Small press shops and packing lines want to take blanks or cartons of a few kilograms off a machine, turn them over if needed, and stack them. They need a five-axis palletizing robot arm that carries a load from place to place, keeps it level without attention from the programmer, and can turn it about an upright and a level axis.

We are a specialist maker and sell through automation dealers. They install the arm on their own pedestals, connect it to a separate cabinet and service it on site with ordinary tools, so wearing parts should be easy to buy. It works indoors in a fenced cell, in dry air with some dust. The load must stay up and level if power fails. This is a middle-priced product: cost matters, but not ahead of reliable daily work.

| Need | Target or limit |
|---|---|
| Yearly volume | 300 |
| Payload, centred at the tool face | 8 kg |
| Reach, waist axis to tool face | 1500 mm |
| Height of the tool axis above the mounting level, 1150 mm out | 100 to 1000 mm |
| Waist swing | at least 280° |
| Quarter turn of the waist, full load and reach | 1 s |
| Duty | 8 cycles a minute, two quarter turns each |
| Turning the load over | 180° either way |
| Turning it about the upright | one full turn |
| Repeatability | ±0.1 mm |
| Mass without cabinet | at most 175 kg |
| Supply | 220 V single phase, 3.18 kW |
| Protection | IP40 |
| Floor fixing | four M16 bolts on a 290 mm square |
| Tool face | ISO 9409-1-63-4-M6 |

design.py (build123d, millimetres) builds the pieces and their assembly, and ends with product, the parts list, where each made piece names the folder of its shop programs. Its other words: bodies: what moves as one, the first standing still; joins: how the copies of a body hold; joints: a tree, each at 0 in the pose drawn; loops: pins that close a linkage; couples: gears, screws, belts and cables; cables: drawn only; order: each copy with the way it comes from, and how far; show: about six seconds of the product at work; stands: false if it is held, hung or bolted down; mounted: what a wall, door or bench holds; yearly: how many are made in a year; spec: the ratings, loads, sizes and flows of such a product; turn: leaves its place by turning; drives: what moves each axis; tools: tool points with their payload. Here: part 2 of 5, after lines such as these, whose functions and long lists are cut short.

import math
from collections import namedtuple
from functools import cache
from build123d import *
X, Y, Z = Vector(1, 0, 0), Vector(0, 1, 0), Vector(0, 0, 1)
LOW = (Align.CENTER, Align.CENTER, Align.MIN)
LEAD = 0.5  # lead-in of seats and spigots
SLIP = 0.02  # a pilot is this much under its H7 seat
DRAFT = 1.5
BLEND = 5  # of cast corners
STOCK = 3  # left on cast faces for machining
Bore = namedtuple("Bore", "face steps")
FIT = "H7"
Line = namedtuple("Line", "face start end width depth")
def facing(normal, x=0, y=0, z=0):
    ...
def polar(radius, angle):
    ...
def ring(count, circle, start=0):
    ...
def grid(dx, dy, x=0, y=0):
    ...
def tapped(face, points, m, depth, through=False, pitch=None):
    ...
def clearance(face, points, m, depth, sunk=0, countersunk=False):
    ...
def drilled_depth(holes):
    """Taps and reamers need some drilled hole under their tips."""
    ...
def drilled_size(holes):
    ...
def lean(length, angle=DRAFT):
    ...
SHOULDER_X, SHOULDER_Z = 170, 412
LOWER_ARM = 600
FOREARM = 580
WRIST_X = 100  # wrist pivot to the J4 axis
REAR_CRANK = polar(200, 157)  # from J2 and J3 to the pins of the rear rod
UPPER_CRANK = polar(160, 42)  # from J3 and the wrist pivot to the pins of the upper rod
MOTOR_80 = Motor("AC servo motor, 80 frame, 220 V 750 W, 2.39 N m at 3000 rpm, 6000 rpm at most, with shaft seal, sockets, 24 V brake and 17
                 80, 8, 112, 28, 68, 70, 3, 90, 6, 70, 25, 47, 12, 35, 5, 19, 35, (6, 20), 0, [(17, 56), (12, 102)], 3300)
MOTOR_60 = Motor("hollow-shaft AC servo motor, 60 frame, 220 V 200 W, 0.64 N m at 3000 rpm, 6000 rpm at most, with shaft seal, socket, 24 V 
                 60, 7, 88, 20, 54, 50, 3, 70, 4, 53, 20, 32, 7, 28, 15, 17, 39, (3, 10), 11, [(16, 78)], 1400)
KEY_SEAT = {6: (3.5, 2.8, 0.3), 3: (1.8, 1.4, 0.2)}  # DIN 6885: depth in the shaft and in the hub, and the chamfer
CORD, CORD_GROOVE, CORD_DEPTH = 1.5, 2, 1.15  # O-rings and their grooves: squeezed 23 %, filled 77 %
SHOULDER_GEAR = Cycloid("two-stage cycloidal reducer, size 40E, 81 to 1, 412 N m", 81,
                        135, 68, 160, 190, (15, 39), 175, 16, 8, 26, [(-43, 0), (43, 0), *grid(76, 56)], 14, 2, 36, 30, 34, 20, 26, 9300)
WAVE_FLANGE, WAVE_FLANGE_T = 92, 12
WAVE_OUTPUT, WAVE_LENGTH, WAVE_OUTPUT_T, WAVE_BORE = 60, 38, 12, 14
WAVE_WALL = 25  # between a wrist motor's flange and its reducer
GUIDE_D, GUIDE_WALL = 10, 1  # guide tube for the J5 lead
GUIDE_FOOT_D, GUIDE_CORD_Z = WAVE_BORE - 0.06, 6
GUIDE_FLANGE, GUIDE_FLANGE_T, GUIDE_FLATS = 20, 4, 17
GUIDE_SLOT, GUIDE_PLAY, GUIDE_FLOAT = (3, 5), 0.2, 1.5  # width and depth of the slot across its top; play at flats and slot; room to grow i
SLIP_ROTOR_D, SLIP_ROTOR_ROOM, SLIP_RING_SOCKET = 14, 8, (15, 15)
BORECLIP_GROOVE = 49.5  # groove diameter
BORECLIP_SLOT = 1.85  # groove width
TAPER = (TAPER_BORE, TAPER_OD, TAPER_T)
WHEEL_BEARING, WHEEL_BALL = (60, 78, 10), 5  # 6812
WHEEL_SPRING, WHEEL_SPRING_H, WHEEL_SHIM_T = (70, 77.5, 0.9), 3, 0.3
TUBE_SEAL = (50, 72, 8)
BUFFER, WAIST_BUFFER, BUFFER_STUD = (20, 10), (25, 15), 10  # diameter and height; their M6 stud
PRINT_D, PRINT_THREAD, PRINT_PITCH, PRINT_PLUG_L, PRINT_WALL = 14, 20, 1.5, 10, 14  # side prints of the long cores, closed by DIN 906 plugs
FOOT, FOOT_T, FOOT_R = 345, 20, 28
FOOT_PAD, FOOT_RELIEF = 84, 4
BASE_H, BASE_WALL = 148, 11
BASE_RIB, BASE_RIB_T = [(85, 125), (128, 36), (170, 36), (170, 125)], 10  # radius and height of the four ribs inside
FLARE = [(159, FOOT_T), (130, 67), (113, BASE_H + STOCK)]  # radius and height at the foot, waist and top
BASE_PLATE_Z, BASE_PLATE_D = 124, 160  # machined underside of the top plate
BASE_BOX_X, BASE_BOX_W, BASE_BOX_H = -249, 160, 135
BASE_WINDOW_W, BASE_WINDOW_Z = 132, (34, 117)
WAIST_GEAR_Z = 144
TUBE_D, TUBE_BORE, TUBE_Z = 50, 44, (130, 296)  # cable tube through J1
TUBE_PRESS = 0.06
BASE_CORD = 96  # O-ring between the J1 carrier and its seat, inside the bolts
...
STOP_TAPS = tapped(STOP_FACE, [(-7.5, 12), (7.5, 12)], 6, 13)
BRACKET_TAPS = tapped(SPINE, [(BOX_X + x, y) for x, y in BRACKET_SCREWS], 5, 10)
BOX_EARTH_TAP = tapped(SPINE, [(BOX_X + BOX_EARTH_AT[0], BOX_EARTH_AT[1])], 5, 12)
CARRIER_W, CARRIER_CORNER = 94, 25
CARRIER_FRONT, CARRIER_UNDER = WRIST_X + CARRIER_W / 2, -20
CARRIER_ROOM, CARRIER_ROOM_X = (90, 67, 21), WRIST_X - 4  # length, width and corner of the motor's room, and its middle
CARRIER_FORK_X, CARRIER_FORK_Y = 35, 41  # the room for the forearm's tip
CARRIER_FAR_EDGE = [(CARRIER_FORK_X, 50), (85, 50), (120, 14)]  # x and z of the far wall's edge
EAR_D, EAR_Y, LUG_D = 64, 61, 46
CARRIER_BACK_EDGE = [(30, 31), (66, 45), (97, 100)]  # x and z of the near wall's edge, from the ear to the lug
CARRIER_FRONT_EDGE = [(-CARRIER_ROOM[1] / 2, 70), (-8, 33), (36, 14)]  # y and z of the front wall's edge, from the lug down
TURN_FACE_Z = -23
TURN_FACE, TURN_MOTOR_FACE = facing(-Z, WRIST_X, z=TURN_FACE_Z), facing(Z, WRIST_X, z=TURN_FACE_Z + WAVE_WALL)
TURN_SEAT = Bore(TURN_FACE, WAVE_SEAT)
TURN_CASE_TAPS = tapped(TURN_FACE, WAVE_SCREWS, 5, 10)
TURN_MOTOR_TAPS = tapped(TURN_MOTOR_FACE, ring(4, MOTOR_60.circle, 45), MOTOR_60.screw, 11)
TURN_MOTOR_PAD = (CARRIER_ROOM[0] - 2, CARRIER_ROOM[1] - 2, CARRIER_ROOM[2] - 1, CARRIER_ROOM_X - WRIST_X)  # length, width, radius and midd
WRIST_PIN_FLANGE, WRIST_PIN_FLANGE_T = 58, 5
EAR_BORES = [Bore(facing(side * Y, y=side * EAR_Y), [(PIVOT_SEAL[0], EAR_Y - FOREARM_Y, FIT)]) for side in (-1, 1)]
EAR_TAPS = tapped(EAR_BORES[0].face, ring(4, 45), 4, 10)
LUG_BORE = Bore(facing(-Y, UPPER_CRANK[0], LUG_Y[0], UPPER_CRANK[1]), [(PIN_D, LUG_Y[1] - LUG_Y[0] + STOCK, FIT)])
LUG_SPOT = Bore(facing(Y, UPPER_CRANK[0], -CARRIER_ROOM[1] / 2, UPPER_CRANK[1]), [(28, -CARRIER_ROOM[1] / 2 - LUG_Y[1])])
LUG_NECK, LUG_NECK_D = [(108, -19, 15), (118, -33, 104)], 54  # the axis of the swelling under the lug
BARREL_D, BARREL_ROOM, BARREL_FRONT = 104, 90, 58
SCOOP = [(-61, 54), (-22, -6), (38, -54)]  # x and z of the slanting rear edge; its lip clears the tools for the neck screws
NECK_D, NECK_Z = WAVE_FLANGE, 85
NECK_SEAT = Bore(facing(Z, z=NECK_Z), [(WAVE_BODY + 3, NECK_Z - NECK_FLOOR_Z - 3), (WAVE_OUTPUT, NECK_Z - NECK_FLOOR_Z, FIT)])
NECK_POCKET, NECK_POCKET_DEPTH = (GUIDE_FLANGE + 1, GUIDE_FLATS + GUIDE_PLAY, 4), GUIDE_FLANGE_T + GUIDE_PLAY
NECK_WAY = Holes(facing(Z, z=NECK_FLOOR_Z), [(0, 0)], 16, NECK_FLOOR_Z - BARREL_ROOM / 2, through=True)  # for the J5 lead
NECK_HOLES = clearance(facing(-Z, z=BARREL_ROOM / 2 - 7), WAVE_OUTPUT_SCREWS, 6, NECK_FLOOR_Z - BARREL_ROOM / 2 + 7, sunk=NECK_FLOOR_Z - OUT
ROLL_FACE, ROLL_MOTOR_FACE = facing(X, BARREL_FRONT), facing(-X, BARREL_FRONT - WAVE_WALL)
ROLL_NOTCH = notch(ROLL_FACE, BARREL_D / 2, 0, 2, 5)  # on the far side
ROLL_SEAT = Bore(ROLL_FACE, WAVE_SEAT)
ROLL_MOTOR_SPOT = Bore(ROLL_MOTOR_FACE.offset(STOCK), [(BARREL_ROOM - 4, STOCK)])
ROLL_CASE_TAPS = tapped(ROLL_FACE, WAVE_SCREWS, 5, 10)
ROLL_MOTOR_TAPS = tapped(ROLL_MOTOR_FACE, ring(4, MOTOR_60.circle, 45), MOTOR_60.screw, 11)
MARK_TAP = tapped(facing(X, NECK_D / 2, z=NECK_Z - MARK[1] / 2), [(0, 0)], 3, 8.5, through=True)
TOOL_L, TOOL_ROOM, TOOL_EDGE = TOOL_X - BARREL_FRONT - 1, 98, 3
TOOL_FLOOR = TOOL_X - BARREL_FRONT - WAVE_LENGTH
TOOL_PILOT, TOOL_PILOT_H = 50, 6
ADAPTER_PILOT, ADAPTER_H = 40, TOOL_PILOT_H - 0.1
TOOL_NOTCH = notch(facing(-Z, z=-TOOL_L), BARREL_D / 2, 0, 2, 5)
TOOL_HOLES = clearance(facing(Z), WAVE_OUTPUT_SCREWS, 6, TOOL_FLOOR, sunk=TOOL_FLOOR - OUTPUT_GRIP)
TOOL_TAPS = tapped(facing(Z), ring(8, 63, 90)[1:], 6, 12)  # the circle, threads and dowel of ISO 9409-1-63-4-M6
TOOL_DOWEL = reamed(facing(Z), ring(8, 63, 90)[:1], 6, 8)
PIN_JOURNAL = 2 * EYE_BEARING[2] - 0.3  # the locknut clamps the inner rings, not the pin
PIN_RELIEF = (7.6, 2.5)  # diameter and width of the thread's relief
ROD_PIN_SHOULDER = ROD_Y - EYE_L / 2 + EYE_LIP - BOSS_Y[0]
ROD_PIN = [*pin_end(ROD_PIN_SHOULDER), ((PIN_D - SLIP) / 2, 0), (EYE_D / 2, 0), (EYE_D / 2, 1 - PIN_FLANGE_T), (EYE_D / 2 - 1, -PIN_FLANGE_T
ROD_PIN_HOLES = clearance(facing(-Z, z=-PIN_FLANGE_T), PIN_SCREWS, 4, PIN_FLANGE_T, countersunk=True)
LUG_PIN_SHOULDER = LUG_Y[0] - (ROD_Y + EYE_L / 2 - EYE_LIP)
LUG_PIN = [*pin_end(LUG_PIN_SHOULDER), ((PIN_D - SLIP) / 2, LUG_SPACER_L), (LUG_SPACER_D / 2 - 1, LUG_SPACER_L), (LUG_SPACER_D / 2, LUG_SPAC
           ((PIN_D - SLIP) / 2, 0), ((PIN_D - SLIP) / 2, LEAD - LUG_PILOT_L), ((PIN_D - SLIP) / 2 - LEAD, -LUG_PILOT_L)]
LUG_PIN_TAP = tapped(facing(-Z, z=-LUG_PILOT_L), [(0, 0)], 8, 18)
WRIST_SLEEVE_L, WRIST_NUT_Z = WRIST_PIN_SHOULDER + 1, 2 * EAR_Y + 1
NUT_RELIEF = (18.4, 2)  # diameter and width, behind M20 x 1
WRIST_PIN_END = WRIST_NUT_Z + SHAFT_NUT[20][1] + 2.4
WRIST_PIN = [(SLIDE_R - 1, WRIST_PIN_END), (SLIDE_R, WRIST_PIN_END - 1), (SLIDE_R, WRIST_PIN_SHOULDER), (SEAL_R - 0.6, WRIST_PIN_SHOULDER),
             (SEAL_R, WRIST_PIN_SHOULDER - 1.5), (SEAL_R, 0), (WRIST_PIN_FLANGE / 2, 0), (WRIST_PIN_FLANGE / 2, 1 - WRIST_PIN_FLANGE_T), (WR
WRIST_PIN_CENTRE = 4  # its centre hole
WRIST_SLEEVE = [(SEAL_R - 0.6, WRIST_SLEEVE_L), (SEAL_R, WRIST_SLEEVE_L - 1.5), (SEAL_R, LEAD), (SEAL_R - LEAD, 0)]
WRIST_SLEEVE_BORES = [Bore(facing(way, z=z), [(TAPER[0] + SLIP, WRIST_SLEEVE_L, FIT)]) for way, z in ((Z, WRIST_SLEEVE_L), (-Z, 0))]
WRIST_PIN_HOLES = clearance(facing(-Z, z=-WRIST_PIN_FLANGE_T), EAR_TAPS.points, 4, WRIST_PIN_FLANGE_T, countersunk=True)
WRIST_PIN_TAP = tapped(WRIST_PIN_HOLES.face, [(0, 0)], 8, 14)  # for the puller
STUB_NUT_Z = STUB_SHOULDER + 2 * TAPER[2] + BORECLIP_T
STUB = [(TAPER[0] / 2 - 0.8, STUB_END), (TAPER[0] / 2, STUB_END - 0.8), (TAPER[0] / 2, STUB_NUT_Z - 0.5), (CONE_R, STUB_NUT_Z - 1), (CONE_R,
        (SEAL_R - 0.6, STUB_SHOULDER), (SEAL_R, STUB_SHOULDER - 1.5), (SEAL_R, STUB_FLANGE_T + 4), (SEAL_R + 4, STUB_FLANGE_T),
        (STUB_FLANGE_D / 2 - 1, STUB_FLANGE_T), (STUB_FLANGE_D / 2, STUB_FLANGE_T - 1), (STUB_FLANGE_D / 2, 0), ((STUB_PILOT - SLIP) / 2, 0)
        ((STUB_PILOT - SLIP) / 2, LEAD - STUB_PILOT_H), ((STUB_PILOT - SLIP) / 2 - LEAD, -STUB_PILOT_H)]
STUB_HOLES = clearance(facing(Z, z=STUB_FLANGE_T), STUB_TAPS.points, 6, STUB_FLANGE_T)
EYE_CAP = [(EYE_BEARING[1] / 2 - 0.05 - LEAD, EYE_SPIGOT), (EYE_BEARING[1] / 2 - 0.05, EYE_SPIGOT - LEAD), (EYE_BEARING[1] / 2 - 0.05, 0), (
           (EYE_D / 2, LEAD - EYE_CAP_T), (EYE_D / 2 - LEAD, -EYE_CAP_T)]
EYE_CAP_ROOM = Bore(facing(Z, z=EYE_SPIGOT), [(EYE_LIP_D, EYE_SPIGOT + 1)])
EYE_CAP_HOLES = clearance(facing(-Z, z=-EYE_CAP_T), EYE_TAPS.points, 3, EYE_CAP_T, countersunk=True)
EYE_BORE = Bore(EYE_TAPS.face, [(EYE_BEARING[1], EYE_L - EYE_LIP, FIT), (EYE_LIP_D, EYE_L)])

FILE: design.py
ROCKER_CAP = [(TAPER[1] / 2 - 0.05 - LEAD, 3), (TAPER[1] / 2 - 0.05, 3 - LEAD), (TAPER[1] / 2 - 0.05, 0), (ROCKER_HUB_D / 2, 0), (ROCKER_HUB_D / 2, 1 - ROCKER_CAP_T),
              (ROCKER_HUB_D / 2 - 1, -ROCKER_CAP_T)]
ROCKER_CAP_ROOM = Bore(facing(Z, z=3), [(38, 9)])
ROCKER_CAP_HOLES = clearance(facing(-Z, z=-ROCKER_CAP_T), ROCKER_CAP_TAPS.points, 4, ROCKER_CAP_T, countersunk=True)
CAP_H, CAP_FLANGE_T = CAP_TOP - CAP_FLANGE_Z[0], CAP_FLANGE_Z[1] - CAP_FLANGE_Z[0]
CAP = [((CAP_D - CAP_PLAY) / 2 - 2, CAP_H), ((CAP_D - CAP_PLAY) / 2, CAP_H - 2), ((CAP_D - CAP_PLAY) / 2, CAP_FLANGE_T), (CAP_FLANGE_D / 2, CAP_FLANGE_T), (CAP_FLANGE_D / 2, 0)]
CAP_SHOULDER = CAP_BEARING_Z + WHEEL_BEARING[2] + WHEEL_SPRING_H + WHEEL_SHIM_T - CAP_FLANGE_Z[0]
CAP_BORE = Bore(facing(-Z), [(WHEEL_BEARING[1] + 2 * SLIP, CAP_SHOULDER, FIT), (TUBE_SEAL[1], CAP_SHOULDER + TUBE_SEAL[2] + 1, FIT), (CAP_ROOM, CAP_H - CAP_LID), (TUBE_BORE, CAP_H)])
CAP_HOLES = clearance(facing(-Z), CAP_SCREWS, 4, CAP_FLANGE_T, countersunk=True)
TUBE_L = TUBE_Z[1] - TUBE_Z[0]
TUBE = [(TUBE_D / 2 - 1, TUBE_L), (TUBE_D / 2, TUBE_L - 3), (TUBE_D / 2, 16), ((TUBE_D + TUBE_PRESS) / 2, 15), ((TUBE_D + TUBE_PRESS) / 2, 2), (TUBE_D / 2 - LEAD, 0)]
GUIDE_TOP = WAVE_LENGTH + WAVE_WALL + MOTOR_60.body + MOTOR_60.cap + SLIP_ROTOR_ROOM - GUIDE_FLOAT
GUIDE = [(GUIDE_D / 2 - 0.3, GUIDE_TOP), (GUIDE_D / 2, GUIDE_TOP - 0.3), (GUIDE_D / 2, WAVE_OUTPUT_T), (GUIDE_FOOT_D / 2 - LEAD, WAVE_OUTPUT_T),
         (GUIDE_FOOT_D / 2, WAVE_OUTPUT_T - LEAD), (GUIDE_FOOT_D / 2, 0), (GUIDE_FLANGE / 2, 0), (GUIDE_FLANGE / 2, -GUIDE_FLANGE_T)]
GUIDE_SLOT_LINE = Line(facing(Z, z=GUIDE_TOP), (-GUIDE_D, 0), (GUIDE_D, 0), *GUIDE_SLOT)
TOOL = [(BARREL_D / 2 - TOOL_EDGE, 0), (BARREL_D / 2, -TOOL_EDGE), (BARREL_D / 2, LEAD - TOOL_L), (BARREL_D / 2 - LEAD, -TOOL_L)]
TOOL_BORE = Bore(facing(-Z, z=-TOOL_L), [(TOOL_ROOM, TOOL_L - TOOL_FLOOR - 3), (WAVE_OUTPUT, TOOL_L - TOOL_FLOOR, FIT)])
TOOL_RECESS = Bore(facing(Z), [(TOOL_PILOT, TOOL_PILOT_H, FIT)])
ADAPTER = [((TOOL_PILOT - SLIP) / 2, ADAPTER_H), ((TOOL_PILOT - SLIP) / 2, LEAD), ((TOOL_PILOT - SLIP) / 2 - LEAD, 0)]
ADAPTER_BORE = Bore(facing(Z, z=ADAPTER_H), [(ADAPTER_PILOT, ADAPTER_H + 1, FIT)])
ADAPTER_TAPS = tapped(ADAPTER_BORE.face, ring(2, (TOOL_PILOT + ADAPTER_PILOT) / 2, 22.5), 3, ADAPTER_H, through=True)  # between the output screws' seats


# ---------------------------------------------------------------- sketches and features that many pieces use


def outline(points, plane=Plane.XY):
    """A face through points (u, v); a third number rounds that corner."""
    face = Face(Wire.make_polygon([p[:2] for p in points]))
    for p in points:
        if len(p) > 2:
            face = face.fillet_2d(p[2], [face.vertices().sort_by_distance((*p[:2], 0))[0]])
    return plane * (face if face.normal_at().Z > 0 else -face)


def rounded_rect(w, h, r, plane=Plane.XY, x=0, y=0):
    return outline([(*p, r) for p in grid(w, h, x, y)], plane)


def disc(d, plane=Plane.XY):
    return Face(Wire.make_circle(d / 2, plane))


def turn(points, plane=Plane.XY, mode=Mode.ADD):
    """Revolves points (radius, z) about the plane's normal."""
    revolve(outline(points, plane * Plane.XZ.location), axis=Axis(plane.origin, plane.z_dir), mode=mode)


def solid(profile):
    """A turned outline, closed along its axis."""
    return [(0, profile[0][1]), *profile, (0, profile[-1][1])]


def sleeve(bore, outside, z0, z1):
    return [(bore / 2, z0), (outside / 2, z0), (outside / 2, z1), (bore / 2, z1)]


def bore_profile(bore):
    """(radius, z) from the mouth inward."""
    points, z = [], 0
    for d, depth, *fit in bore.steps:
        points += [(d / 2 + LEAD, z), (d / 2, z - LEAD)] if fit else [(d / 2, z)]
        z = -depth
        points.append((d / 2, z))
    return points


def cut_bores(*bores, above=2 * STOCK):
    for bore in bores:
        points = bore_profile(bore)
        straight = points[0][0] == points[1][0]
        turn(solid([(points[0][0], above), *points[straight:]]), bore.face, Mode.SUBTRACT)


def hole_profile(holes):
    r, core = holes.d / 2, drilled_size(holes) / 2
    if holes.counterbore:
        mouth = [(holes.counterbore[0] / 2, 2), (holes.counterbore[0] / 2, -holes.counterbore[1]), (r, -holes.counterbore[1])]
    elif holes.countersink:
        mouth = [(holes.countersink / 2, 2), (holes.countersink / 2, 0), (r, r - holes.countersink / 2)]
    else:
        mouth = [(r, 2)]
    if holes.through:
        return solid([*mouth, (r, -holes.depth - 2)])
    end = -drilled_depth(holes)
    return [(0, 2), *mouth, (r, -holes.depth), (core, -holes.depth), (core, end), (0, end - core / lean(1, holes.point / 2))]


def cut_holes(*patterns):
    for holes in patterns:
        tool = Solid.revolve(outline(hole_profile(holes), Plane.XZ), 360, Axis.Z)
        with Locations(*places(holes)):
            add(tool, mode=Mode.SUBTRACT)


def cut_lines(*lines):
    for line in lines:
        (ax, ay), (bx, by) = line.start, line.end
        with BuildSketch(line.face.offset(2)) as slot:
            SlotCenterPoint(((ax + bx) / 2, (ay + by) / 2), (bx, by), line.width)
        extrude(slot.sketch, amount=-line.depth - 2, mode=Mode.SUBTRACT)


def cut_clip_grooves(*floors):
    for floor in floors:
        turn(sleeve(TAPER[1] - 2, BORECLIP_GROOVE, 0, BORECLIP_SLOT), floor, Mode.SUBTRACT)


def cut_flat(face, amount=4 * STOCK):
    """Machines off all that stands above this face."""
    extrude(face, amount=amount, mode=Mode.SUBTRACT)


def places(holes, lift=0):
    return [holes.face.location * Pos(x, y, lift) for x, y in holes.points]


def cone(d, plane, height, draft=DRAFT, mode=Mode.ADD, edge=0):
    """A drafted boss or pocket: d across on the plane, narrower at its end."""
    turn([(0, 0), (d / 2, 0), (d / 2 - lean(abs(height), draft), height, edge)[:3 if edge else 2], (0, height)], plane, mode)


def between(rows, at):
    """The row at this place, on curves that pass through the rows without overshoot and start and end level."""
    k = max(i for i, row in enumerate(rows[:-1]) if row[0] <= at or i == 0)
    h = rows[k + 1][0] - rows[k][0]
    t = (at - rows[k][0]) / h

    def slope(i, c):
        if i in (0, len(rows) - 1):
            return 0
        p, q = ((b[c] - a[c]) / (b[0] - a[0]) for a, b in (rows[i - 1:i + 1], rows[i:i + 2]))
        return 2 * p * q / (p + q) if p * q > 0 else 0

    return (at, *((1 + 2 * t) * (1 - t) ** 2 * rows[k][c] + t * (1 - t) ** 2 * h * slope(k, c) + t * t * (3 - 2 * t) * rows[k + 1][c] + t * t * (t - 1) * h * slope(k + 1, c)
                  for c in range(1, len(rows[0]))))


def stations(rows, start, end, step=20):
    count = round((end - start) / step)
    return [between(rows, start + (end - start) * k / count) for k in range(count + 1)]


def link_section(plane, u0, u1, y0, y1, parting, edges, cuts=(0.32, 0.32, 0.32, 0.32)):
    """Section of a cast link, widest at the parting. edges: how far each corner is rounded, from (u0, y0) round by (u1, y0). cuts: 0.5 would be a flat."""
    corners = []
    for (u, su, y, sy), e, cut in zip(((u0, 1, y0, 1), (u1, -1, y0, 1), (u1, -1, y1, -1), (u0, 1, y1, -1)), edges, cuts):
        u += su * lean(abs(y + sy * e - parting))
        corners.append([(u, y + sy * e), (u + su * cut * e, y + sy * cut * e), (u + su * e, y)][::su * sy])
    a, b, c, d = corners
    lines = [(a[2], b[0]), (b[2], (u1, parting)), ((u1, parting), c[0]), (c[2], d[0]), (d[2], (u0, parting)), ((u0, parting), a[0])]
    arcs = [Edge.make_three_point_arc(*corner) for corner in corners]
    lines = [Edge.make_line(*line) for line in lines]
    return plane * Face(Wire([arcs[0], lines[0], arcs[1], lines[1], lines[2], arcs[2], lines[3], arcs[3], lines[4], lines[5]]))


def round_end(section, centre, keep):
    """Closes a link with half a turn of its last section about the joint's axis."""
    half = section.split(Plane(centre, z_dir=keep), keep=Keep.TOP)
    revolve(half, axis=Axis(centre, Y), revolution_arc=180)


def gear_face(teeth):
    """Involute teeth of 20 degrees, the first one on +x."""
    pitch = MODULE * teeth / 2
    base, tip, root = pitch * math.cos(math.radians(20)), pitch + MODULE, pitch - 1.25 * MODULE

    def half(r):
        involute = lambda a: math.tan(a) - a
        return math.degrees((math.pi * MODULE / 2 - BACKLASH) / (2 * pitch) + involute(math.radians(20)) - involute(math.acos(min(base / r, 1))))

    foot, edges = max(base, root + 0.3 * MODULE), []
    flank = [(r, half(r)) for r in (foot, (foot + tip) / 2, tip)]
    toe = flank[0][1] + math.degrees(0.2 * MODULE / root)
    for k in range(teeth):
        at = lambda r, a: polar(r, 360 * k / teeth + a)
        edges += [Edge.make_line(at(root, -toe), at(foot, -flank[0][1])), Edge.make_three_point_arc(*(at(r, -a) for r, a in flank)),
                  Edge.make_three_point_arc(at(tip, -flank[2][1]), at(tip, 0), at(tip, flank[2][1])),
                  Edge.make_three_point_arc(*(at(r, a) for r, a in flank[::-1])), Edge.make_line(at(foot, flank[0][1]), at(root, toe)),
                  Edge.make_line(at(root, toe), at(root, 360 / teeth - toe))]
    return Face(Wire(edges))


def tangent_point(point, centre, radius, side):
    """Where a line from the point touches the circle."""
    dx, dy = point[0] - centre[0], point[1] - centre[1]
    x, y = polar(radius, math.degrees(math.atan2(dy, dx) + side * math.acos(radius / math.hypot(dx, dy))))
    return centre[0] + x, centre[1] + y


def hull(centre, radius, corners, plane=Plane.XY):
    """A circle with straight lines out to the corners, which run anticlockwise and may have a radius."""
    a, b = tangent_point(corners[0], centre, radius, -1), tangent_point(corners[-1], centre, radius, 1)
    away = (Vector(*centre) * 2 - Vector(*corners[0][:2]) - Vector(*corners[-1][:2])).normalized()
    path = [a, *(c[:2] for c in corners), b]
    face = Face(Wire([*(Edge.make_line(p, q) for p, q in zip(path, path[1:])), Edge.make_three_point_arc(b, Vector(*centre) + away * radius, a)]))
    for c in corners:
        if len(c) > 2:
            face = face.fillet_2d(c[2], [face.vertices().sort_by_distance((*c[:2], 0))[0]])
    return plane * face


def side_plane(y):
    """x and z of the product, looking toward -y."""
    return Plane.XZ.offset(-y)


# ---------------------------------------------------------------- castings: the skin with its stock, the cores, and the machined piece


def flare_face(inset, bottom, top):
    a, b, c = [(r - inset, z) for r, z in FLARE]
    wire = Wire([Edge.make_three_point_arc(a, b, c), *Wire.make_polygon([c, (0, c[1]), (0, bottom), (a[0] - lean(a[1] - bottom), bottom), a], close=False).edges()])
    return Plane.XZ * Face(wire).split(Plane((0, top, 0), z_dir=-Y), keep=Keep.TOP)


@cache
def base_skin():
    with BuildPart() as base:
        revolve(flare_face(0, FOOT_T - 1, BASE_H + 2 * STOCK), axis=Axis.Z)
        fillet(base.edges().group_by(Axis.Z)[-1], BASE_EDGE + STOCK)
        with BuildPart() as box:
            extrude(outline([(BASE_BOX_X - 2 * STOCK, -BASE_BOX_W / 2), (0, -BASE_BOX_W / 2), (0, BASE_BOX_W / 2), (BASE_BOX_X - 2 * STOCK, BASE_BOX_W / 2)], facing(Z, z=FOOT_T)),
                    amount=BASE_BOX_H + STOCK - FOOT_T, taper=DRAFT)
            fillet(box.edges().filter_by(Axis.X).group_by(Axis.Z)[-1], 7)
        extrude(rounded_rect(FOOT, FOOT, FOOT_R, facing(-Z, z=FOOT_T)), amount=FOOT_T - FOOT_RELIEF, taper=2)
        fillet(base.edges().filter_by(GeomType.BSPLINE), BLEND)
        r, b = FLARE[0][0], FOOT_BLEND
        revolve(outline([(r + b, FOOT_T), (r, FOOT_T, b), (r - b, FOOT_T + b), (r - b, FOOT_T - 1), (r + b, FOOT_T - 1)], Plane.XZ), axis=Axis.Z)
        reach = FOOT - FOOT_PAD - 3
        for x, y in grid(reach, reach):
            extrude(rounded_rect(FOOT_PAD, FOOT_PAD, FOOT_R - 1, facing(-Z, x, y, FOOT_RELIEF)), amount=FOOT_RELIEF + STOCK, taper=3)
    return base.part


@cache
def base_core():
    low, high = BASE_WINDOW_Z
    with BuildPart() as core:
        revolve(flare_face(BASE_WALL + 2, -30, BASE_PLATE_Z - STOCK), axis=Axis.Z)
        fillet(core.edges().group_by(Axis.Z)[-1], 8)
        for x, y in ring(4, 2, 45):
            extrude(outline(BASE_RIB, Plane((0, 0, 0), x_dir=(x, y, 0), z_dir=(y, -x, 0))), amount=BASE_RIB_T / 2, both=True, mode=Mode.SUBTRACT)
        extrude(rounded_rect(BASE_WINDOW_W, high - low, 8, facing(-X, z=(low + high) / 2)), amount=-BASE_BOX_X + 20)
        cone(TUBE_BORE - 4, facing(Z, z=BASE_PLATE_Z - 10), 55)
    return core.part


def make_base():
    with BuildPart() as base:
        add(base_skin())
        add(base_core(), mode=Mode.SUBTRACT)
        cut_flat(rounded_rect(2 * FOOT, 2 * FOOT, 1, facing(-Z)))
        cut_flat(disc(FOOT, BASE_TOP))
        cut_flat(rounded_rect(2 * BASE_BOX_W, 2 * BASE_BOX_H, 1, BASE_REAR))
        cut_flat(disc(BASE_PLATE_D, BASE_UNDER), 2 * STOCK)
        cut_flat(rounded_rect(-2 * BASE_BOX_X, 2 * BASE_BOX_W, 1, facing(Z, BASE_BOX_X, z=BASE_BOX_H)).cut(disc(2 * FLARE[2][0] + 4, facing(Z, z=BASE_BOX_H))), 2 * STOCK)
        cut_bores(BASE_SEAT, BASE_COVER_SEAT, *FLOOR_SPOTS)
        turn(sleeve(BASE_CORD - CORD_GROOVE, BASE_CORD + CORD_GROOVE, WAIST_GEAR_Z - CORD_DEPTH, WAIST_GEAR_Z), mode=Mode.SUBTRACT)
        cut_holes(BASE_BOLT_HOLES, FLOOR_HOLES, FLOOR_DOWELS, EARTH_TAP, PLATE_TAPS, BLOCK_TAPS, BLOCK_DOWELS, BASE_WAY, RATING_TAPS, DRAIN_DROP, DRAIN_WAY, DRAIN_TAP, BASE_COVER_TAPS)
    return base.part


def draft_wedge(low, high, plane, parting=TURRET_PARTING):
    """A section that is widest at the parting, from low to high; y runs along the plane's x."""
    far, fall = 200, lean(200, 1)
    return outline([(parting, low), (parting + far, low + fall), (parting + far, high - fall), (parting, high), (parting - far, high - fall), (parting - far, low + fall)], plane)


def motor_pad_corners():
    return [tuple(WAIST_MOTOR_FACE.from_local_coords(p))[:2] for p in grid(WAIST_MOTOR_PAD, WAIST_MOTOR_PAD)]


def on_radial(angle, along, across):
    """x and z from the J2 axis: along the radius at this angle, and anticlockwise across it."""
    (ax, az), (bx, bz) = polar(along, angle), polar(across, angle + 90)
    return ax + bx, az + bz


def stop_point(k, along):
    """x and z of a point on the cast seat of the forward (0) or backward (1) buffer of J2."""
    x, z = on_radial(ARM_DOG_ANGLE + SHOULDER_STOPS[k], along, (2 * k - 1) * (ARM_DOG_W / 2 + BUFFER[1]))
    return SHOULDER_X + x, SHOULDER_Z + z


def stop_seat(k, drafted_from):
    """The seat leans with the draft of its wall."""
    (x, z), (nx, nz) = stop_point(k, SHOULDER_BUFFER_R), polar(1, ARM_DOG_ANGLE + SHOULDER_STOPS[k] + 90 - 180 * k)
    normal = Vector(nx, 0, nz)
    return Plane(Vector(x, SHOULDER_BUFFER_Y, z) + normal * lean(SHOULDER_BUFFER_Y - drafted_from), x_dir=normal.cross(Y), z_dir=normal - Y * lean(1))


SHOULDER_BUFFER_TAPS = [tapped(stop_seat(k, y), [(0, 0)], 6, BUFFER_STUD + 1) for k, y in enumerate((TURRET_PARTING, HOUSING_Y - STOCK))]


def cove(u, v, r, slope, plane):
    """The section of a blend of radius r between a floor at v and a wall at u, which leans back by the slope."""
    return outline([(u - r - 2, v), (u, v, r), (u + slope, v + r + 2), (u + 3 * r, v + r + 2), (u + 3 * r, v - r / 2), (u - r - 2, v - r / 2)], plane)


@cache
def turret_skin():
    bottom, parting, centre = TURRET_Z - 2 * STOCK, side_plane(TURRET_PARTING), (SHOULDER_X, SHOULDER_Z)
    flat = lambda d: math.sqrt((d / 2) ** 2 - TURRET_PARTING ** 2) - 0.2
    upright = hull(centre, HOUSING_R + lean(TURRET_PARTING - HOUSING_Y), UPRIGHT_FOOT, parting)
    with BuildPart() as turret:
        with BuildPart():  # flange
            turn([(0, bottom), (TURRET_FLANGE_D / 2, bottom), (TURRET_FLANGE_D / 2, TURRET_FLANGE_Z - 2, 7), (DRUM_D / 2 - 1, TURRET_FLANGE_Z, 8),
                  (DRUM_D / 2 - 2, TURRET_FLANGE_Z + 14), (0, TURRET_FLANGE_Z + 14)])
            extrude(draft_wedge(-flat(TURRET_FLANGE_D), flat(TURRET_FLANGE_D), Plane.YX), amount=DRUM_Z, both=True, mode=Mode.INTERSECT)
        with BuildPart() as drum:  # it bulges under the J1 motor
            extrude(hull((0, 0), DRUM_D / 2, [(*p, 12) for p in motor_pad_corners()[1:3]], facing(Z, z=bottom)), amount=DRUM_Z - bottom + 0.5)
            fillet(drum.edges().group_by(Axis.Z)[-1], 7)
            extrude(draft_wedge(-flat(DRUM_D), flat(DRUM_D), Plane.YX), amount=2 * DRUM_Z, both=True, mode=Mode.INTERSECT)
        extrude(outline([(100, bottom - 2), (STOP_LUG_X, bottom - 2), (STOP_LUG_X, TURRET_FLANGE_Z - 1, 4), (100, TURRET_FLANGE_Z - 1)], parting), amount=-STOP_LUG_W, taper=DRAFT)
        extrude(rounded_rect(ANCHOR_PAD[0] + 2, ANCHOR_PAD[1] + 2, 5, facing(-Y, ANCHOR_X, -80, ANCHOR_PAD_Z)), amount=-80 - ANCHOR_Y + STOCK, taper=DRAFT)
        extrude(draft_wedge(bottom + 1, DRUM_Z, Plane.YZ), amount=SHOULDER_Z, both=True, mode=Mode.INTERSECT)
        extrude(upright, amount=TURRET_PARTING - HOUSING_Y + STOCK, taper=DRAFT)
        with BuildPart():  # the drum's top sweeps up into the upright, behind and on the near side
            extrude(cove(CAP_D / 2 + 4, DRUM_Z - 0.5, UPRIGHT_BLEND, 3, parting), amount=DRUM_D / 2, taper=DRAFT)
            extrude(cove(HOUSING_Y - STOCK + 0.5, DRUM_Z - 2, UPRIGHT_BLEND, 0, Plane.YZ), amount=DRUM_D, mode=Mode.INTERSECT)
            extrude(disc(DRUM_D - 1), amount=SHOULDER_Z, mode=Mode.INTERSECT)
        with BuildPart() as back:
            extrude(upright, amount=TURRET_PARTING - HOUSING_BACK, taper=DRAFT)
            fillet(back.edges().group_by(Axis.Y)[-1].sort_by(Axis.Z)[1:], HOUSING_EDGE)
            extrude(rounded_rect(SHOULDER_PAD + 2, SHOULDER_PAD + 2, 12, facing(Y, SHOULDER_X, 0, SHOULDER_Z)), amount=SHOULDER_MOTOR_Y + STOCK, taper=DRAFT)
            fillet(back.edges(Select.NEW), BLEND)
        with BuildPart() as buttress:
            extrude(outline([(*p, 8) for p in BUTTRESS], side_plane(TURRET_PARTING + 2)), amount=TURRET_PARTING + 2 - BUTTRESS_Y, taper=DRAFT)
            fillet(buttress.edges().group_by(Axis.Y)[-1], BLEND)
        top, front = TOP_LUG_FACE.origin.Z + STOCK, SHOULDER_X + TOP_LUG_FRONT
        lug = outline([stop_point(0, HOUSING_R - 15), (front + 5, SHOULDER_Z + HOUSING_R - 12), (front + 1, top, 4), stop_point(0, HOUSING_R + TOP_LUG_H)], parting)
        extrude(lug, amount=TURRET_PARTING - TOP_LUG_Y, taper=DRAFT)
        rim = [(SHOULDER_X + x, SHOULDER_Z + z) for x, z in (polar(HOUSING_R + 40, 172), polar(HOUSING_R + 2, 172), polar(HOUSING_R, 186), polar(HOUSING_R, 200))]
        extrude(outline([*rim, stop_point(1, HOUSING_R - 5), stop_point(1, HOUSING_R + 40)], side_plane(HOUSING_Y - STOCK)), amount=HOUSING_Y - STOCK - ARM_DOG_Y[1] - 3, taper=DRAFT,
                mode=Mode.SUBTRACT)
        extrude(rounded_rect(20, ZERO_PAD[0], 2, parting, SHOULDER_X + HOUSING_R + ZERO_PAD[2] - 8, SHOULDER_Z - 3), amount=ZERO_PAD[1] + 8, taper=DRAFT)
        extrude(outline(UPRIGHT_POCKET, side_plane(HOUSING_Y - STOCK)), amount=HOUSING_Y - STOCK - UPRIGHT_POCKET_Y, taper=2, mode=Mode.SUBTRACT)
        extrude(outline(BUTTRESS_POCKET, side_plane(BUTTRESS_Y)), amount=BUTTRESS_Y - BUTTRESS_POCKET_Y, taper=2, mode=Mode.SUBTRACT)
    return turret.part

@cache
def turret_cores():
    with BuildPart() as gear_room:
        turn([(0, TURRET_Z - 35), (GEAR_ROOM_D / 2 + 2, TURRET_Z - 35), (GEAR_ROOM_D / 2 + 2, TURRET_Z + 8), (GEAR_ROOM_D / 2, GEAR_ROOM_Z, 6), (CAP_D / 2 - STOCK, GEAR_ROOM_Z),
              (CAP_D / 2 - STOCK, DRUM_Z), (CAP_D / 2 + 1, DRUM_Z), (CAP_D / 2 + 1, DRUM_Z + UPRIGHT_BLEND + 5), (0, DRUM_Z + UPRIGHT_BLEND + 5)])
        turn([(0, PINION_ROOM_Z), (PINION_ROOM_D / 2, PINION_ROOM_Z, 5), (PINION_ROOM_D / 2, DRUM_Z + 2), (0, DRUM_Z + 2)], facing(Z, *WAIST_MOTOR_AT))
    with BuildPart() as grease_room:
        near, far = SHOULDER_ROOM[0][0], SHOULDER_ROOM[-1][0]
        turn(solid([(near, HOUSING_Y - 30), SHOULDER_ROOM[0], *((*p, 5) for p in SHOULDER_ROOM[1:]), (far, SHOULDER_MOTOR_Y + 30)]), facing(Y, SHOULDER_X, 0, SHOULDER_Z))
        for angle in GREASE_ANGLES:  # a groove leads from each port past the reducer's case
            x, z = polar(SHOULDER_GEAR.body / 2, angle)
            cone(14, facing(-Y, SHOULDER_X + x, SHOULDER_ROOM[1][1] + 2, SHOULDER_Z + z), SHOULDER_ROOM[1][1] + 8 - GREASE_Y)
    return gear_room.part, grease_room.part


def make_turret():
    with BuildPart() as turret:
        add(turret_skin())
        add(turret_cores(), mode=Mode.SUBTRACT)
        cut_flat(disc(3 * STOP_LUG_X, TURRET_UNDER))
        cut_flat(disc(2 * HOUSING_R + 16, SHOULDER_FACE), STOCK + 1)
        cut_flat(disc(2 * SHOULDER_PAD, SHOULDER_MOTOR_FACE))
        cut_flat(disc(2 * ANCHOR_PAD[0], ANCHOR_FACE))
        cut_flat(rounded_rect(*WAIST_MOTOR_FLAT[:3], WAIST_MOTOR_FACE, *WAIST_MOTOR_FLAT[3:]))
        cut_flat(rounded_rect(80, 120, 1, TOP_LUG_FACE))
        cut_bores(TURRET_SEAT, CAP_SEAT, WAIST_MOTOR_SEAT, SHOULDER_SEAT, SHOULDER_MOTOR_SEAT)
        cut_lines(TURRET_NOTCH, SHOULDER_NOTCH)
        cut_holes(LIFTING_TAP, *SHOULDER_BUFFER_TAPS)
        cut_holes(WAIST_CASE_TAPS, CAP_TAPS, WAIST_MOTOR_TAPS, TURRET_EARTH_TAP, SHOULDER_CASE_TAPS, SHOULDER_MOTOR_TAPS, ANCHOR_TAPS, ANCHOR_DOWELS, *SHOULDER_PORTS, *WAIST_PORTS)
    return turret.part


def arm_section(row, wall=0):
    z, half, outer, inner, outer_edge, inner_edge = row
    outer_edge, inner_edge = (max(e - 0.55 * wall, min(e, 3)) for e in (outer_edge, inner_edge))
    middle = ARM_PARTING - wall / 2
    return link_section(Plane.XY.offset(z), wall - half, half - wall, outer + wall, inner - wall, middle, (outer_edge, outer_edge, inner_edge, inner_edge))


def arm_dog_face(inside, y):
    half = ARM_DOG_W / 2 + lean(SHOULDER_BUFFER_Y - y)
    return outline([(*on_radial(ARM_DOG_ANGLE, along, across), 3) for along, across in ((inside, -half), (ARM_DOG_R[1], -half), (ARM_DOG_R[1], half), (inside, half))], side_plane(y))


ARM_PRINT_TAPS = [tapped(facing(-X, -between(ARM_ROWS, z)[1], ARM_PRINT_Y, z), [(0, 0)], PRINT_THREAD, PRINT_WALL + 1, True, PRINT_PITCH) for z in ARM_PRINTS]
ARM_DOG_FACED_R = ARM_ROWS[0][1] + 1  # outside this radius the dog's back is milled to pass the rear rod


@cache
def lower_arm_skin():
    sections = [arm_section(row) for row in stations(ARM_ROWS, 0, LOWER_ARM)]
    with BuildPart() as arm:
        loft(sections)
        round_end(sections[0], (0, 0, 0), X)
        round_end(sections[-1], (0, 0, LOWER_ARM), -X)
        crown = Wire([Edge.make_three_point_arc(*ARM_CROWN), *Wire.make_polygon([ARM_CROWN[2], (-140, ARM_CROWN[2][1]), (-140, ARM_CROWN[0][1]), ARM_CROWN[0]], close=False).edges()])
        extrude(Plane.YZ * Face(crown), amount=ELBOW_BOSS_D, both=True, mode=Mode.SUBTRACT)
        cone(ELBOW_BOSS_D, facing(Y, y=-75, z=LOWER_ARM), ELBOW_BOSS_Y + STOCK + 75, draft=1)
        for z, y in HOLDER_BOSSES:
            cone(HOLDER_BOSS_D + 3, facing(-Y, y=y + 12, z=z), 12 + STOCK - 1, draft=8)
        extrude(rounded_rect(ELBOW_PAD[1], ELBOW_PAD[0], 2, facing(Y, ELBOW_BOSS_D / 2 - 1, ELBOW_PAD_Y, LOWER_ARM)), amount=ELBOW_BOSS_Y + 2 - ELBOW_PAD_Y, taper=DRAFT)
        extrude(arm_dog_face(ARM_DOG_R[0] - 1, ARM_PARTING), amount=ARM_PARTING - ARM_DOG_Y[1], taper=DRAFT)
        extrude(arm_dog_face(HUB_SKIRT / 2 - 6, ARM_PARTING), amount=ARM_PARTING - HUB_Y, taper=DRAFT)
        cone(HUB_RECESS + 4, facing(Y, y=ARM_ROWS[0][2] - 8), HUB_RECESS_Y - ARM_ROWS[0][2] + 8, draft=14, mode=Mode.SUBTRACT, edge=5)
        cone(HUB_SKIRT, facing(-Y, y=HUB_Y + 6), HUB_Y + 6 - HUB_SKIRT_Y, mode=Mode.SUBTRACT, edge=3)
        cone(ELBOW_RECESS + 4, facing(Y, y=-135, z=LOWER_ARM), ELBOW_RECESS_Y + 135, draft=6, mode=Mode.SUBTRACT, edge=4)
        cone(ELBOW_SKIRT, facing(-Y, y=ELBOW_BOSS_Y + 6, z=LOWER_ARM), ELBOW_BOSS_Y + 6 - ELBOW_SKIRT_Y, mode=Mode.SUBTRACT, edge=3)
    return arm.part


def add_side_print(face):
    """The core reaches out through a boss, so that the two halves of the mould clamp it."""
    cone(PRINT_THREAD + 18, face, -PRINT_WALL, draft=12, mode=Mode.SUBTRACT, edge=2)
    cone(PRINT_D, face.offset(-PRINT_WALL - 2), PRINT_WALL + 32, draft=0)


@cache
def lower_arm_core():
    with BuildPart() as core:
        loft([arm_section(row, ARM_WALL) for row in stations(ARM_ROWS, *ARM_ROOM)])
        for row in (between(ARM_ROWS, z) for z in ARM_RIBS):
            extrude(arm_section(row).cut(arm_section(row, ARM_WALL + RIB_H)), amount=ARM_RIB_T / 2, both=True, mode=Mode.SUBTRACT)
        for z, y in HOLDER_BOSSES:  # metal behind the tapped holes
            cone(26, facing(Y, y=y, z=z), 19, draft=10, mode=Mode.SUBTRACT, edge=3)
        for seat in ARM_PLUG_SEATS:
            cone(CORE_PLUG_D + 18, seat.face, -13, draft=12, mode=Mode.SUBTRACT, edge=2)
            cone(CORE_PLUG_D - 4, seat.face.offset(-20), 50)
        for holes in ARM_PRINT_TAPS:
            add_side_print(holes.face)
    return core.part


def elbow_pocket_face(column):
    with BuildSketch(STUB_FACE) as pocket:
        SlotArc(Edge.make_three_point_arc(*column), ELBOW_POCKET_W)
    return pocket.sketch.face()


def make_lower_arm():
    with BuildPart() as arm:
        add(lower_arm_skin())
        add(lower_arm_core(), mode=Mode.SUBTRACT)
        with BuildSketch(HUB_RIM) as rim:
            Circle(HUB_FACED_R)
            SlotArc(Edge.make_circle(HUB_FACED_R + HUB_FACED_W / 2 - 3, start_angle=-90 - HUB_FACED_ANGLE, end_angle=HUB_FACED_ANGLE - 90), HUB_FACED_W)
        cut_flat(rim.sketch)
        cut_flat(disc(ELBOW_BOSS_D + 40, ELBOW_RIM))
        cut_flat(side_plane(ARM_DOG_Y[0]) * outline([on_radial(ARM_DOG_ANGLE, *p) for p in grid(40, 2 * ARM_DOG_W, x=ARM_DOG_FACED_R + 20)]))
        for holes in HOLDER_TAPS:
            cut_flat(disc(HOLDER_BOSS_D + 4, holes.face))
        cut_bores(HUB_SEAT, HUB_FLOOR, ELBOW_SEAT, STUB_SEAT, *ARM_PLUG_SEATS)
        for face in HUB_POCKET_FACES:
            extrude(rounded_rect(*HUB_POCKET, face), amount=-HUB_POCKET_DEPTH, mode=Mode.SUBTRACT)
        for column in ELBOW_COLUMNS:
            extrude(elbow_pocket_face(column), amount=ELBOW_POCKET_DEPTH, dir=Y, mode=Mode.SUBTRACT)
        cut_lines(HUB_NOTCH, ELBOW_NOTCH)
        cut_holes(HUB_HOLES, HUB_JACK_TAP, ELBOW_HOLES, ELBOW_RELIEFS, STUB_TAPS, *HOLDER_TAPS, *ARM_PRINT_TAPS)
    return arm.part


def forearm_section(row, wall=0):
    x, bottom, top, half, *edges = row
    half = min(half, FOREARM_Y - 1) if wall else half
    return link_section(Plane((x, 0, 0), x_dir=Z, z_dir=-X), bottom + wall, top - 1.6 * wall, wall - half, half - wall, 0, [max(e - 0.55 * wall, min(e, 3)) for e in edges],
                        (FACET, 0.32, 0.32, FACET))


@cache
def forearm_skin():
    sections = [forearm_section(row) for row in stations(FOREARM_ROWS, 0, FOREARM)]
    with BuildPart() as arm:
        loft(sections)
        round_end(sections[0], (0, 0, 0), -Z)
        round_end(sections[-1], (FOREARM, 0, 0), Z)
        extrude(rounded_rect(STOP_ROOT[0] + 6, STOP_ROOT_Z[1] - STOP_ROOT_Z[0] + 6, 5, STOP_FACE.offset(-5), y=sum(STOP_ROOT_Z) / 2), amount=7, taper=5)
        extrude(rounded_rect(ELBOW_PAD[0], ELBOW_PAD[0], 2, facing(-Y, ELBOW_PAD[2], -30)), amount=-30 - ELBOW_PAD[3], taper=DRAFT)
    return arm.part


@cache
def forearm_cores():
    with BuildPart() as beam:
        loft([forearm_section(row, FOREARM_WALL) for row in stations(FOREARM_ROWS, *FOREARM_ROOM)])
        row = between(FOREARM_ROWS, FOREARM_RIB_X)
        extrude(forearm_section(row).cut(forearm_section(row, FOREARM_WALL + RIB_H)), amount=FOREARM_WALL / 2, both=True, mode=Mode.SUBTRACT)
        extrude(rounded_rect(STOP_ROOT[0] + 6, 22, 6, STOP_FACE, y=STOP_TAPS.points[0][1]), amount=-21, taper=8, mode=Mode.SUBTRACT)
        for seat in FOREARM_PLUG_SEATS:
            cone(FOREARM_PLUG_BOSS_D, seat.face, -12, draft=12, mode=Mode.SUBTRACT, edge=2)
            cone(FOREARM_PLUG_D - 4, seat.face.offset(-15), 45)
        for at in places(FOREARM_PRINT_TAPS):
            add_side_print(Plane(at))
    with BuildPart() as hub:
        turn(solid([(ELBOW_ROOM[0][0], -FOREARM_Y - 25), *ELBOW_ROOM[:2], *((*p, 4) for p in ELBOW_ROOM[2:]), (ELBOW_ROOM[-1][0], FOREARM_Y + 25)]), facing(Y))
    return beam.part, hub.part


def make_forearm():
    with BuildPart() as arm:
        add(forearm_skin())
        add(forearm_cores(), mode=Mode.SUBTRACT)
        for side in (-1, 1):
            cut_flat(rounded_rect(FOREARM_FACED, FOREARM_FACED, 1, facing(side * Y, y=side * FOREARM_Y)))
            cut_flat(rounded_rect(160, 160, 1, facing(side * Y, FOREARM, side * FOREARM_Y)))
        cut_flat(rounded_rect(3 * FOREARM, 4 * FOREARM_Y, 1, SPINE))
        cut_flat(disc(80, STOP_FACE))
        cut_bores(ELBOW_CASE_SEAT, ELBOW_MOTOR_SEAT, *TIP_BORES, *FOREARM_PLUG_SEATS)
        cut_clip_grooves(*TIP_GROOVES)
        cut_lines(FOREARM_LINE)
        cut_holes(ELBOW_CASE_TAPS, ELBOW_MOTOR_TAPS, ELBOW_PORTS, ELBOW_PORT_MOUTHS, CLIP_TAPS, BRACKET_TAPS, BOX_EARTH_TAP, STOP_TAPS, FOREARM_PRINT_TAPS, TIP_HOLD, *TIP_HOLD_MOUTHS)
    return arm.part


def spoke_section(plane):
    """Six-sided, widest at the rocker's parting; the plane's y runs along the pull."""
    w, t = SPOKE / 2, SPOKE_T / 2
    return outline([(w, 0), (w - 1, t, 4), (1 - w, t, 4), (-w, 0), (1 - w, -t, 4), (w - 1, -t, 4)], plane)


@cache
def rocker_skin():
    rear, upper = (Vector(x, ROCKER_PARTING, z) for x, z in (REAR_CRANK, UPPER_CRANK))
    hub = Vector(0, ROCKER_PARTING, 0)
    rise = (upper - rear).cross(Y).normalized() * ROCKER_BOW
    with BuildPart() as rocker:
        for centre, d, (near, far) in ((hub, ROCKER_HUB_D, ROCKER_HUB_Y), (rear, EYE_D, BOSS_Y), (upper, EYE_D, BOSS_Y)):
            near, far = near - 2 - ROCKER_PARTING, far + 2 - ROCKER_PARTING
            turn([(0, near), (d / 2, near), (d / 2 + lean(-near), 0), (d / 2 + lean(-near) - lean(far), far), (0, far)], facing(Y, *centre))
        for path in (Edge.make_line(hub, rear), Edge.make_line(hub, upper), Edge.make_three_point_arc(rear, (rear + upper) / 2 + rise, upper)):
            sweep(spoke_section(Plane(path @ 0, x_dir=Y.cross(path % 0), z_dir=path % 0)), path)
    return rocker.part


@cache
def rocker_core():
    with BuildPart() as core:
        turn(solid([(TAPER_CORED / 2, ROCKER_HUB_Y[0] - 20), (TAPER_CORED / 2, ROCKER_HUB_Y[1] + 20)]), facing(Y))
    return core.part


def make_rocker():
    with BuildPart() as rocker:
        add(rocker_skin())
        add(rocker_core(), mode=Mode.SUBTRACT)
        for bore in (ROCKER_OUTER, ROCKER_INNER, *ROCKER_PIN_BORES):
            cut_flat(disc(ROCKER_HUB_D + 10, bore.face))
        for x, z in (REAR_CRANK, UPPER_CRANK):
            cut_flat(disc(ROCKER_HUB_D, facing(Y, x, BOSS_Y[1], z)))
        cut_bores(ROCKER_OUTER, ROCKER_INNER, *ROCKER_PIN_BORES)
        cut_clip_grooves(ROCKER_GROOVE)
        cut_holes(ROCKER_CAP_TAPS, *ROCKER_PIN_TAPS, ROCKER_HOLD)
    return rocker.part


def carrier_plan(z):
    """The carrier seen from above; its front leans back from the parting."""
    half, r, front = CARRIER_W / 2, CARRIER_CORNER, CARRIER_FRONT
    return outline([(-60, -half), (front - 0.5, -half, r), (front + 0.5, 0), (front - 0.5, half, r), (-60, half)], facing(Z, z=z))


@cache
def wrist_carrier_skin():
    a, b, c = CARRIER_BACK_EDGE
    top = UPPER_CRANK[1]
    corners = [c, (c[0] + 4, top), (CARRIER_FRONT - 10, top), (CARRIER_FRONT - 9, top - 22), (CARRIER_FRONT + 3, top - 52), (CARRIER_FRONT + 3, CARRIER_UNDER), (0, CARRIER_UNDER), (0, a[1] - 1), a]
    side = Face(Wire([Edge.make_three_point_arc(a, b, c), *Wire.make_polygon(corners, close=False).edges()]))
    with BuildPart() as carrier:
        drafted = extrude(side_plane(0) * side, amount=EAR_Y, both=True, taper=1)
        extrude(carrier_plan(-50), amount=200, mode=Mode.INTERSECT)
        extrude(draft_wedge(CARRIER_UNDER + 0.2, 2 * top, Plane.YZ, 0), amount=2 * CARRIER_FRONT, both=True, mode=Mode.INTERSECT)
        with BuildPart():  # the reducer's boss
            turn(solid([(WAVE_FLANGE / 2 - 0.5, TURN_FACE_Z - 2 * STOCK), (WAVE_FLANGE / 2 - 0.5, CARRIER_UNDER + 3)]), facing(Z, WRIST_X))
            extrude(draft_wedge(TURN_FACE_Z - STOCK, top, Plane.YZ, 0), amount=2 * CARRIER_FRONT, both=True, mode=Mode.INTERSECT)
        turn(solid([(EAR_D / 2 - 0.5, -EAR_Y - 2), (EAR_D / 2 + 0.8, 0), (EAR_D / 2 - 0.5, EAR_Y + 2)]), facing(Y))
        with BuildPart():  # the wall swells into the lug
            foot, head = Vector(*LUG_NECK[0]), Vector(*LUG_NECK[1])
            cone(LUG_NECK_D, Plane(foot, z_dir=head - foot), (head - foot).length, draft=0)
            add(drafted, mode=Mode.INTERSECT)
            split(bisect_by=side_plane(-CARRIER_FORK_Y))
        turn(solid([(LUG_D / 2, LUG_Y[0] - 2), (LUG_D / 2 + LEAD, LUG_SPOT.face.origin.Y + 1)]), facing(Y, UPPER_CRANK[0], 0, top))
    return carrier.part


@cache
def wrist_carrier_core():
    a, b, c = CARRIER_FRONT_EDGE
    near, floor, top = a[0], TURN_MOTOR_FACE.origin.Z + 2, 160
    corners = [c, (EAR_Y, c[1]), (EAR_Y, top), (near, top), a]
    above = Face(Wire([Edge.make_three_point_arc(a, b, c), *Wire.make_polygon(corners, close=False).edges()]))
    far_end, front = CARRIER_FAR_EDGE[-1][0], CARRIER_FRONT + 20
    with BuildPart() as core:
        extrude(rounded_rect(*CARRIER_ROOM, facing(Z, CARRIER_ROOM_X, z=floor)), amount=top - floor)
        fillet(core.edges().group_by(Axis.Z)[0], 3)
        extrude(outline([(-60, -CARRIER_FORK_Y), (CARRIER_FORK_X, -CARRIER_FORK_Y, 3), (CARRIER_FORK_X, CARRIER_FORK_Y, 3), (-60, CARRIER_FORK_Y)], facing(Z, z=-50)), amount=top + 50)
        extrude(outline([*CARRIER_FAR_EDGE, (far_end, top), (CARRIER_FORK_X, top)], side_plane(near)), amount=EAR_Y - near, dir=Y)
        extrude(Plane.YZ.offset(far_end) * above, amount=front - far_end, dir=X)
        cone(MOTOR_60.pilot - 2 * STOCK, facing(-Z, WRIST_X, z=floor + 1), 55, draft=0.5)
    return core.part


def make_wrist_carrier():
    with BuildPart() as carrier:
        add(wrist_carrier_skin())
        add(wrist_carrier_core(), mode=Mode.SUBTRACT)
        cut_flat(disc(WAVE_FLANGE + 20, TURN_FACE))
        cut_flat(rounded_rect(*TURN_MOTOR_PAD[:3], TURN_MOTOR_FACE, TURN_MOTOR_PAD[3]), STOCK)
        for bore in (*EAR_BORES, LUG_BORE):
            cut_flat(disc(EAR_D + 10, bore.face))
        cut_bores(TURN_SEAT, *EAR_BORES, LUG_BORE, LUG_SPOT)
        cut_holes(TURN_CASE_TAPS, TURN_MOTOR_TAPS, EAR_TAPS)
    return carrier.part


@cache
def roll_housing_skin():
    with BuildPart() as housing:
        turn(solid([(BARREL_D / 2, SCOOP[0][0] - 20), (BARREL_D / 2, BARREL_FRONT + 2 * STOCK)]), facing(X))
        turn(solid([(NECK_D / 2, 0), (NECK_D / 2, NECK_Z + 2 * STOCK)]))
        fillet([e for e in housing.edges() if e.geom_type == GeomType.BSPLINE], 4)
        extrude(draft_wedge(-2 * BARREL_D, NECK_Z + STOCK, Plane.YZ, 0), amount=2 * BARREL_D, both=True, mode=Mode.INTERSECT)
        extrude(draft_wedge(-2 * BARREL_D, BARREL_FRONT + STOCK, Plane.YX, 0), amount=2 * BARREL_D, both=True, mode=Mode.INTERSECT)
    return housing.part


@cache
def roll_housing_core():
    a, b, c = SCOOP
    behind = Face(Wire([Edge.make_three_point_arc(a, b, c), *Wire.make_polygon([c, (a[0] - 40, c[1]), (a[0] - 40, a[1]), a], close=False).edges()]))
    wall = ROLL_MOTOR_SPOT.face.origin.X + 1
    with BuildPart() as core:
        turn(solid([(BARREL_ROOM / 2, a[0] - 30), (BARREL_ROOM / 2, wall, 3), (MOTOR_60.pilot / 2 - STOCK, wall), (MOTOR_60.pilot / 2 - STOCK, BARREL_FRONT + 25)]), facing(X))
        extrude(side_plane(0) * behind, amount=BARREL_D / 2 + 2, both=True)
    return core.part


def make_roll_housing():
    with BuildPart() as housing:
        add(roll_housing_skin())
        add(roll_housing_core(), mode=Mode.SUBTRACT)
        cut_flat(disc(BARREL_D + 20, ROLL_FACE))
        cut_flat(disc(NECK_D + 20, NECK_SEAT.face))
        cut_bores(NECK_SEAT, ROLL_SEAT, ROLL_MOTOR_SPOT)
        extrude(rounded_rect(*NECK_POCKET, NECK_WAY.face), amount=-NECK_POCKET_DEPTH, mode=Mode.SUBTRACT)
        cut_lines(ROLL_NOTCH)
        cut_holes(NECK_WAY, NECK_HOLES, ROLL_CASE_TAPS, ROLL_MOTOR_TAPS, MARK_TAP)
    return housing.part


# ---------------------------------------------------------------- turned pieces


def make_cable_tube():
    with BuildPart() as tube:
        turn([(TUBE_BORE / 2 + 1, TUBE_L), *TUBE, (TUBE_BORE / 2, 0), (TUBE_BORE / 2, TUBE_L - 1)])
    return tube.part

def make_cable_cap():
    with BuildPart() as cap:
        turn(solid(CAP))
        turn(sleeve(CAP_D - 2 * CORD_DEPTH, CAP_D + 1, CAP_CORD_Z - CORD_GROOVE / 2, CAP_CORD_Z + CORD_GROOVE / 2), mode=Mode.SUBTRACT)
        cut_bores(CAP_BORE)
        cut_holes(CAP_HOLES)
    return cap.part


def make_waist_wheel():
    with BuildPart() as wheel:
        extrude(gear_face(WHEEL_TEETH), amount=WHEEL_W, dir=Z)
        Cylinder(WHEEL_HUB / 2, WHEEL_W + WHEEL_HUB_H, align=LOW)
        cut_bores(WHEEL_BORE)
        cut_holes(WHEEL_HOLES)
    return wheel.part


def cut_keyway(motor):
    width = motor.key[0]
    Box(motor.shaft / 2 + KEY_SEAT[width][1], width, 400, align=(Align.MIN, Align.CENTER, Align.CENTER), mode=Mode.SUBTRACT)


def make_waist_pinion():
    with BuildPart() as pinion:
        extrude(gear_face(PINION_TEETH), amount=PINION_W, dir=Z)
        Cylinder(PINION_HUB / 2, PINION_L, align=LOW)
        cut_bores(PINION_BORE)
        cut_keyway(MOTOR_80)
    return pinion.part


def cut_relief(relief, z):
    turn(sleeve(relief[0], relief[0] + 2.5, z, z + relief[1]), mode=Mode.SUBTRACT)


def make_rod_pin():
    with BuildPart() as pin:
        turn(solid(ROD_PIN))
        cut_relief(PIN_RELIEF, ROD_PIN_SHOULDER + PIN_JOURNAL)
        cut_holes(ROD_PIN_HOLES)
    return pin.part


def make_lug_pin():
    with BuildPart() as pin:
        turn(solid(LUG_PIN))
        cut_relief(PIN_RELIEF, LUG_PIN_SHOULDER + PIN_JOURNAL)
        cut_holes(LUG_PIN_TAP)
    return pin.part


def make_wrist_pin():
    with BuildPart() as pin:
        turn([(0, WRIST_PIN_END - WRIST_PIN_CENTRE / 2 / lean(1, 30)), (WRIST_PIN_CENTRE / 2, WRIST_PIN_END), *WRIST_PIN, (0, -WRIST_PIN_FLANGE_T)])
        cut_relief(NUT_RELIEF, WRIST_NUT_Z - 1 - NUT_RELIEF[1])
        cut_holes(WRIST_PIN_HOLES, WRIST_PIN_TAP)
    return pin.part


def make_wrist_sleeve():
    with BuildPart() as part:
        turn(solid(WRIST_SLEEVE))
        cut_bores(*WRIST_SLEEVE_BORES)
    return part.part


def make_rocker_shaft():
    with BuildPart() as shaft:
        turn(solid(STUB))
        cut_relief(NUT_RELIEF, STUB_NUT_Z - NUT_RELIEF[1])
        cut_holes(STUB_HOLES)
    return shaft.part


def make_rocker_cap():
    with BuildPart() as cap:
        turn(solid(ROCKER_CAP))
        cut_bores(ROCKER_CAP_ROOM)
        cut_holes(ROCKER_CAP_HOLES)
    return cap.part


def make_rod_eye():
    with BuildPart() as eye:
        Cylinder(EYE_D / 2, EYE_L)
        chamfer(eye.edges().filter_by(GeomType.CIRCLE), LEAD)
        cut_bores(EYE_BORE)
        cut_holes(EYE_TAPS)
    return eye.part


def make_eye_cap():
    with BuildPart() as cap:
        turn(solid(EYE_CAP))
        cut_bores(EYE_CAP_ROOM)
        cut_holes(EYE_CAP_HOLES)
    return cap.part


def make_tool_flange():
    with BuildPart() as flange:
        turn(solid(TOOL))
        cut_bores(TOOL_BORE, TOOL_RECESS)
        cut_lines(TOOL_NOTCH)
        cut_holes(TOOL_HOLES, TOOL_TAPS, TOOL_DOWEL)
    return flange.part


def make_adapter_ring():
    with BuildPart() as adapter:
        turn(solid(ADAPTER))
        cut_bores(ADAPTER_BORE)
        cut_holes(ADAPTER_TAPS)
    return adapter.part


def make_guide_tube():
    """From the face of the J4 output, against which its flange lies, into the slip ring."""
    bore = GUIDE_D / 2 - GUIDE_WALL
    with BuildPart() as tube:
        turn([(bore, GUIDE_TOP), *GUIDE, (bore + LEAD, -GUIDE_FLANGE_T), (bore, LEAD - GUIDE_FLANGE_T)])
        turn(sleeve(WAVE_BORE - 2 * CORD_DEPTH, WAVE_BORE + 1, GUIDE_CORD_Z - CORD_GROOVE / 2, GUIDE_CORD_Z + CORD_GROOVE / 2), mode=Mode.SUBTRACT)
        Box(2 * GUIDE_FLANGE, GUIDE_FLATS, 3 * GUIDE_TOP, mode=Mode.INTERSECT)
        cut_lines(GUIDE_SLOT_LINE)
    return tube.part


# ---------------------------------------------------------------- milled pieces


def rod_tube(length):
    """Along x, coped to an eye at each end."""
    with BuildPart() as tube:
        turn(sleeve(ROD_D - 2 * ROD_WALL, ROD_D, 0, length), facing(X))
        with Locations((0, 0), (length, 0)):
            Cylinder(EYE_D / 2, 2 * ROD_D, mode=Mode.SUBTRACT)
    return tube.part


def make_rear_rod():
    return rod_tube(LOWER_ARM)


def make_upper_rod():
    return rod_tube(FOREARM)


def anchor_face():
    """The post, up to the middle of its boss."""
    (width, bottom, top), (waist, waist_z) = ANCHOR_FOOT, ANCHOR_WAIST
    right = [(width / 2, bottom, 4), (width / 2, top, 60), (waist / 2, waist_z, 200), (waist / 2 + 3, ANCHOR_PIN_Z)]
    return outline([*right, *((-p[0], *p[1:]) for p in right[::-1])])
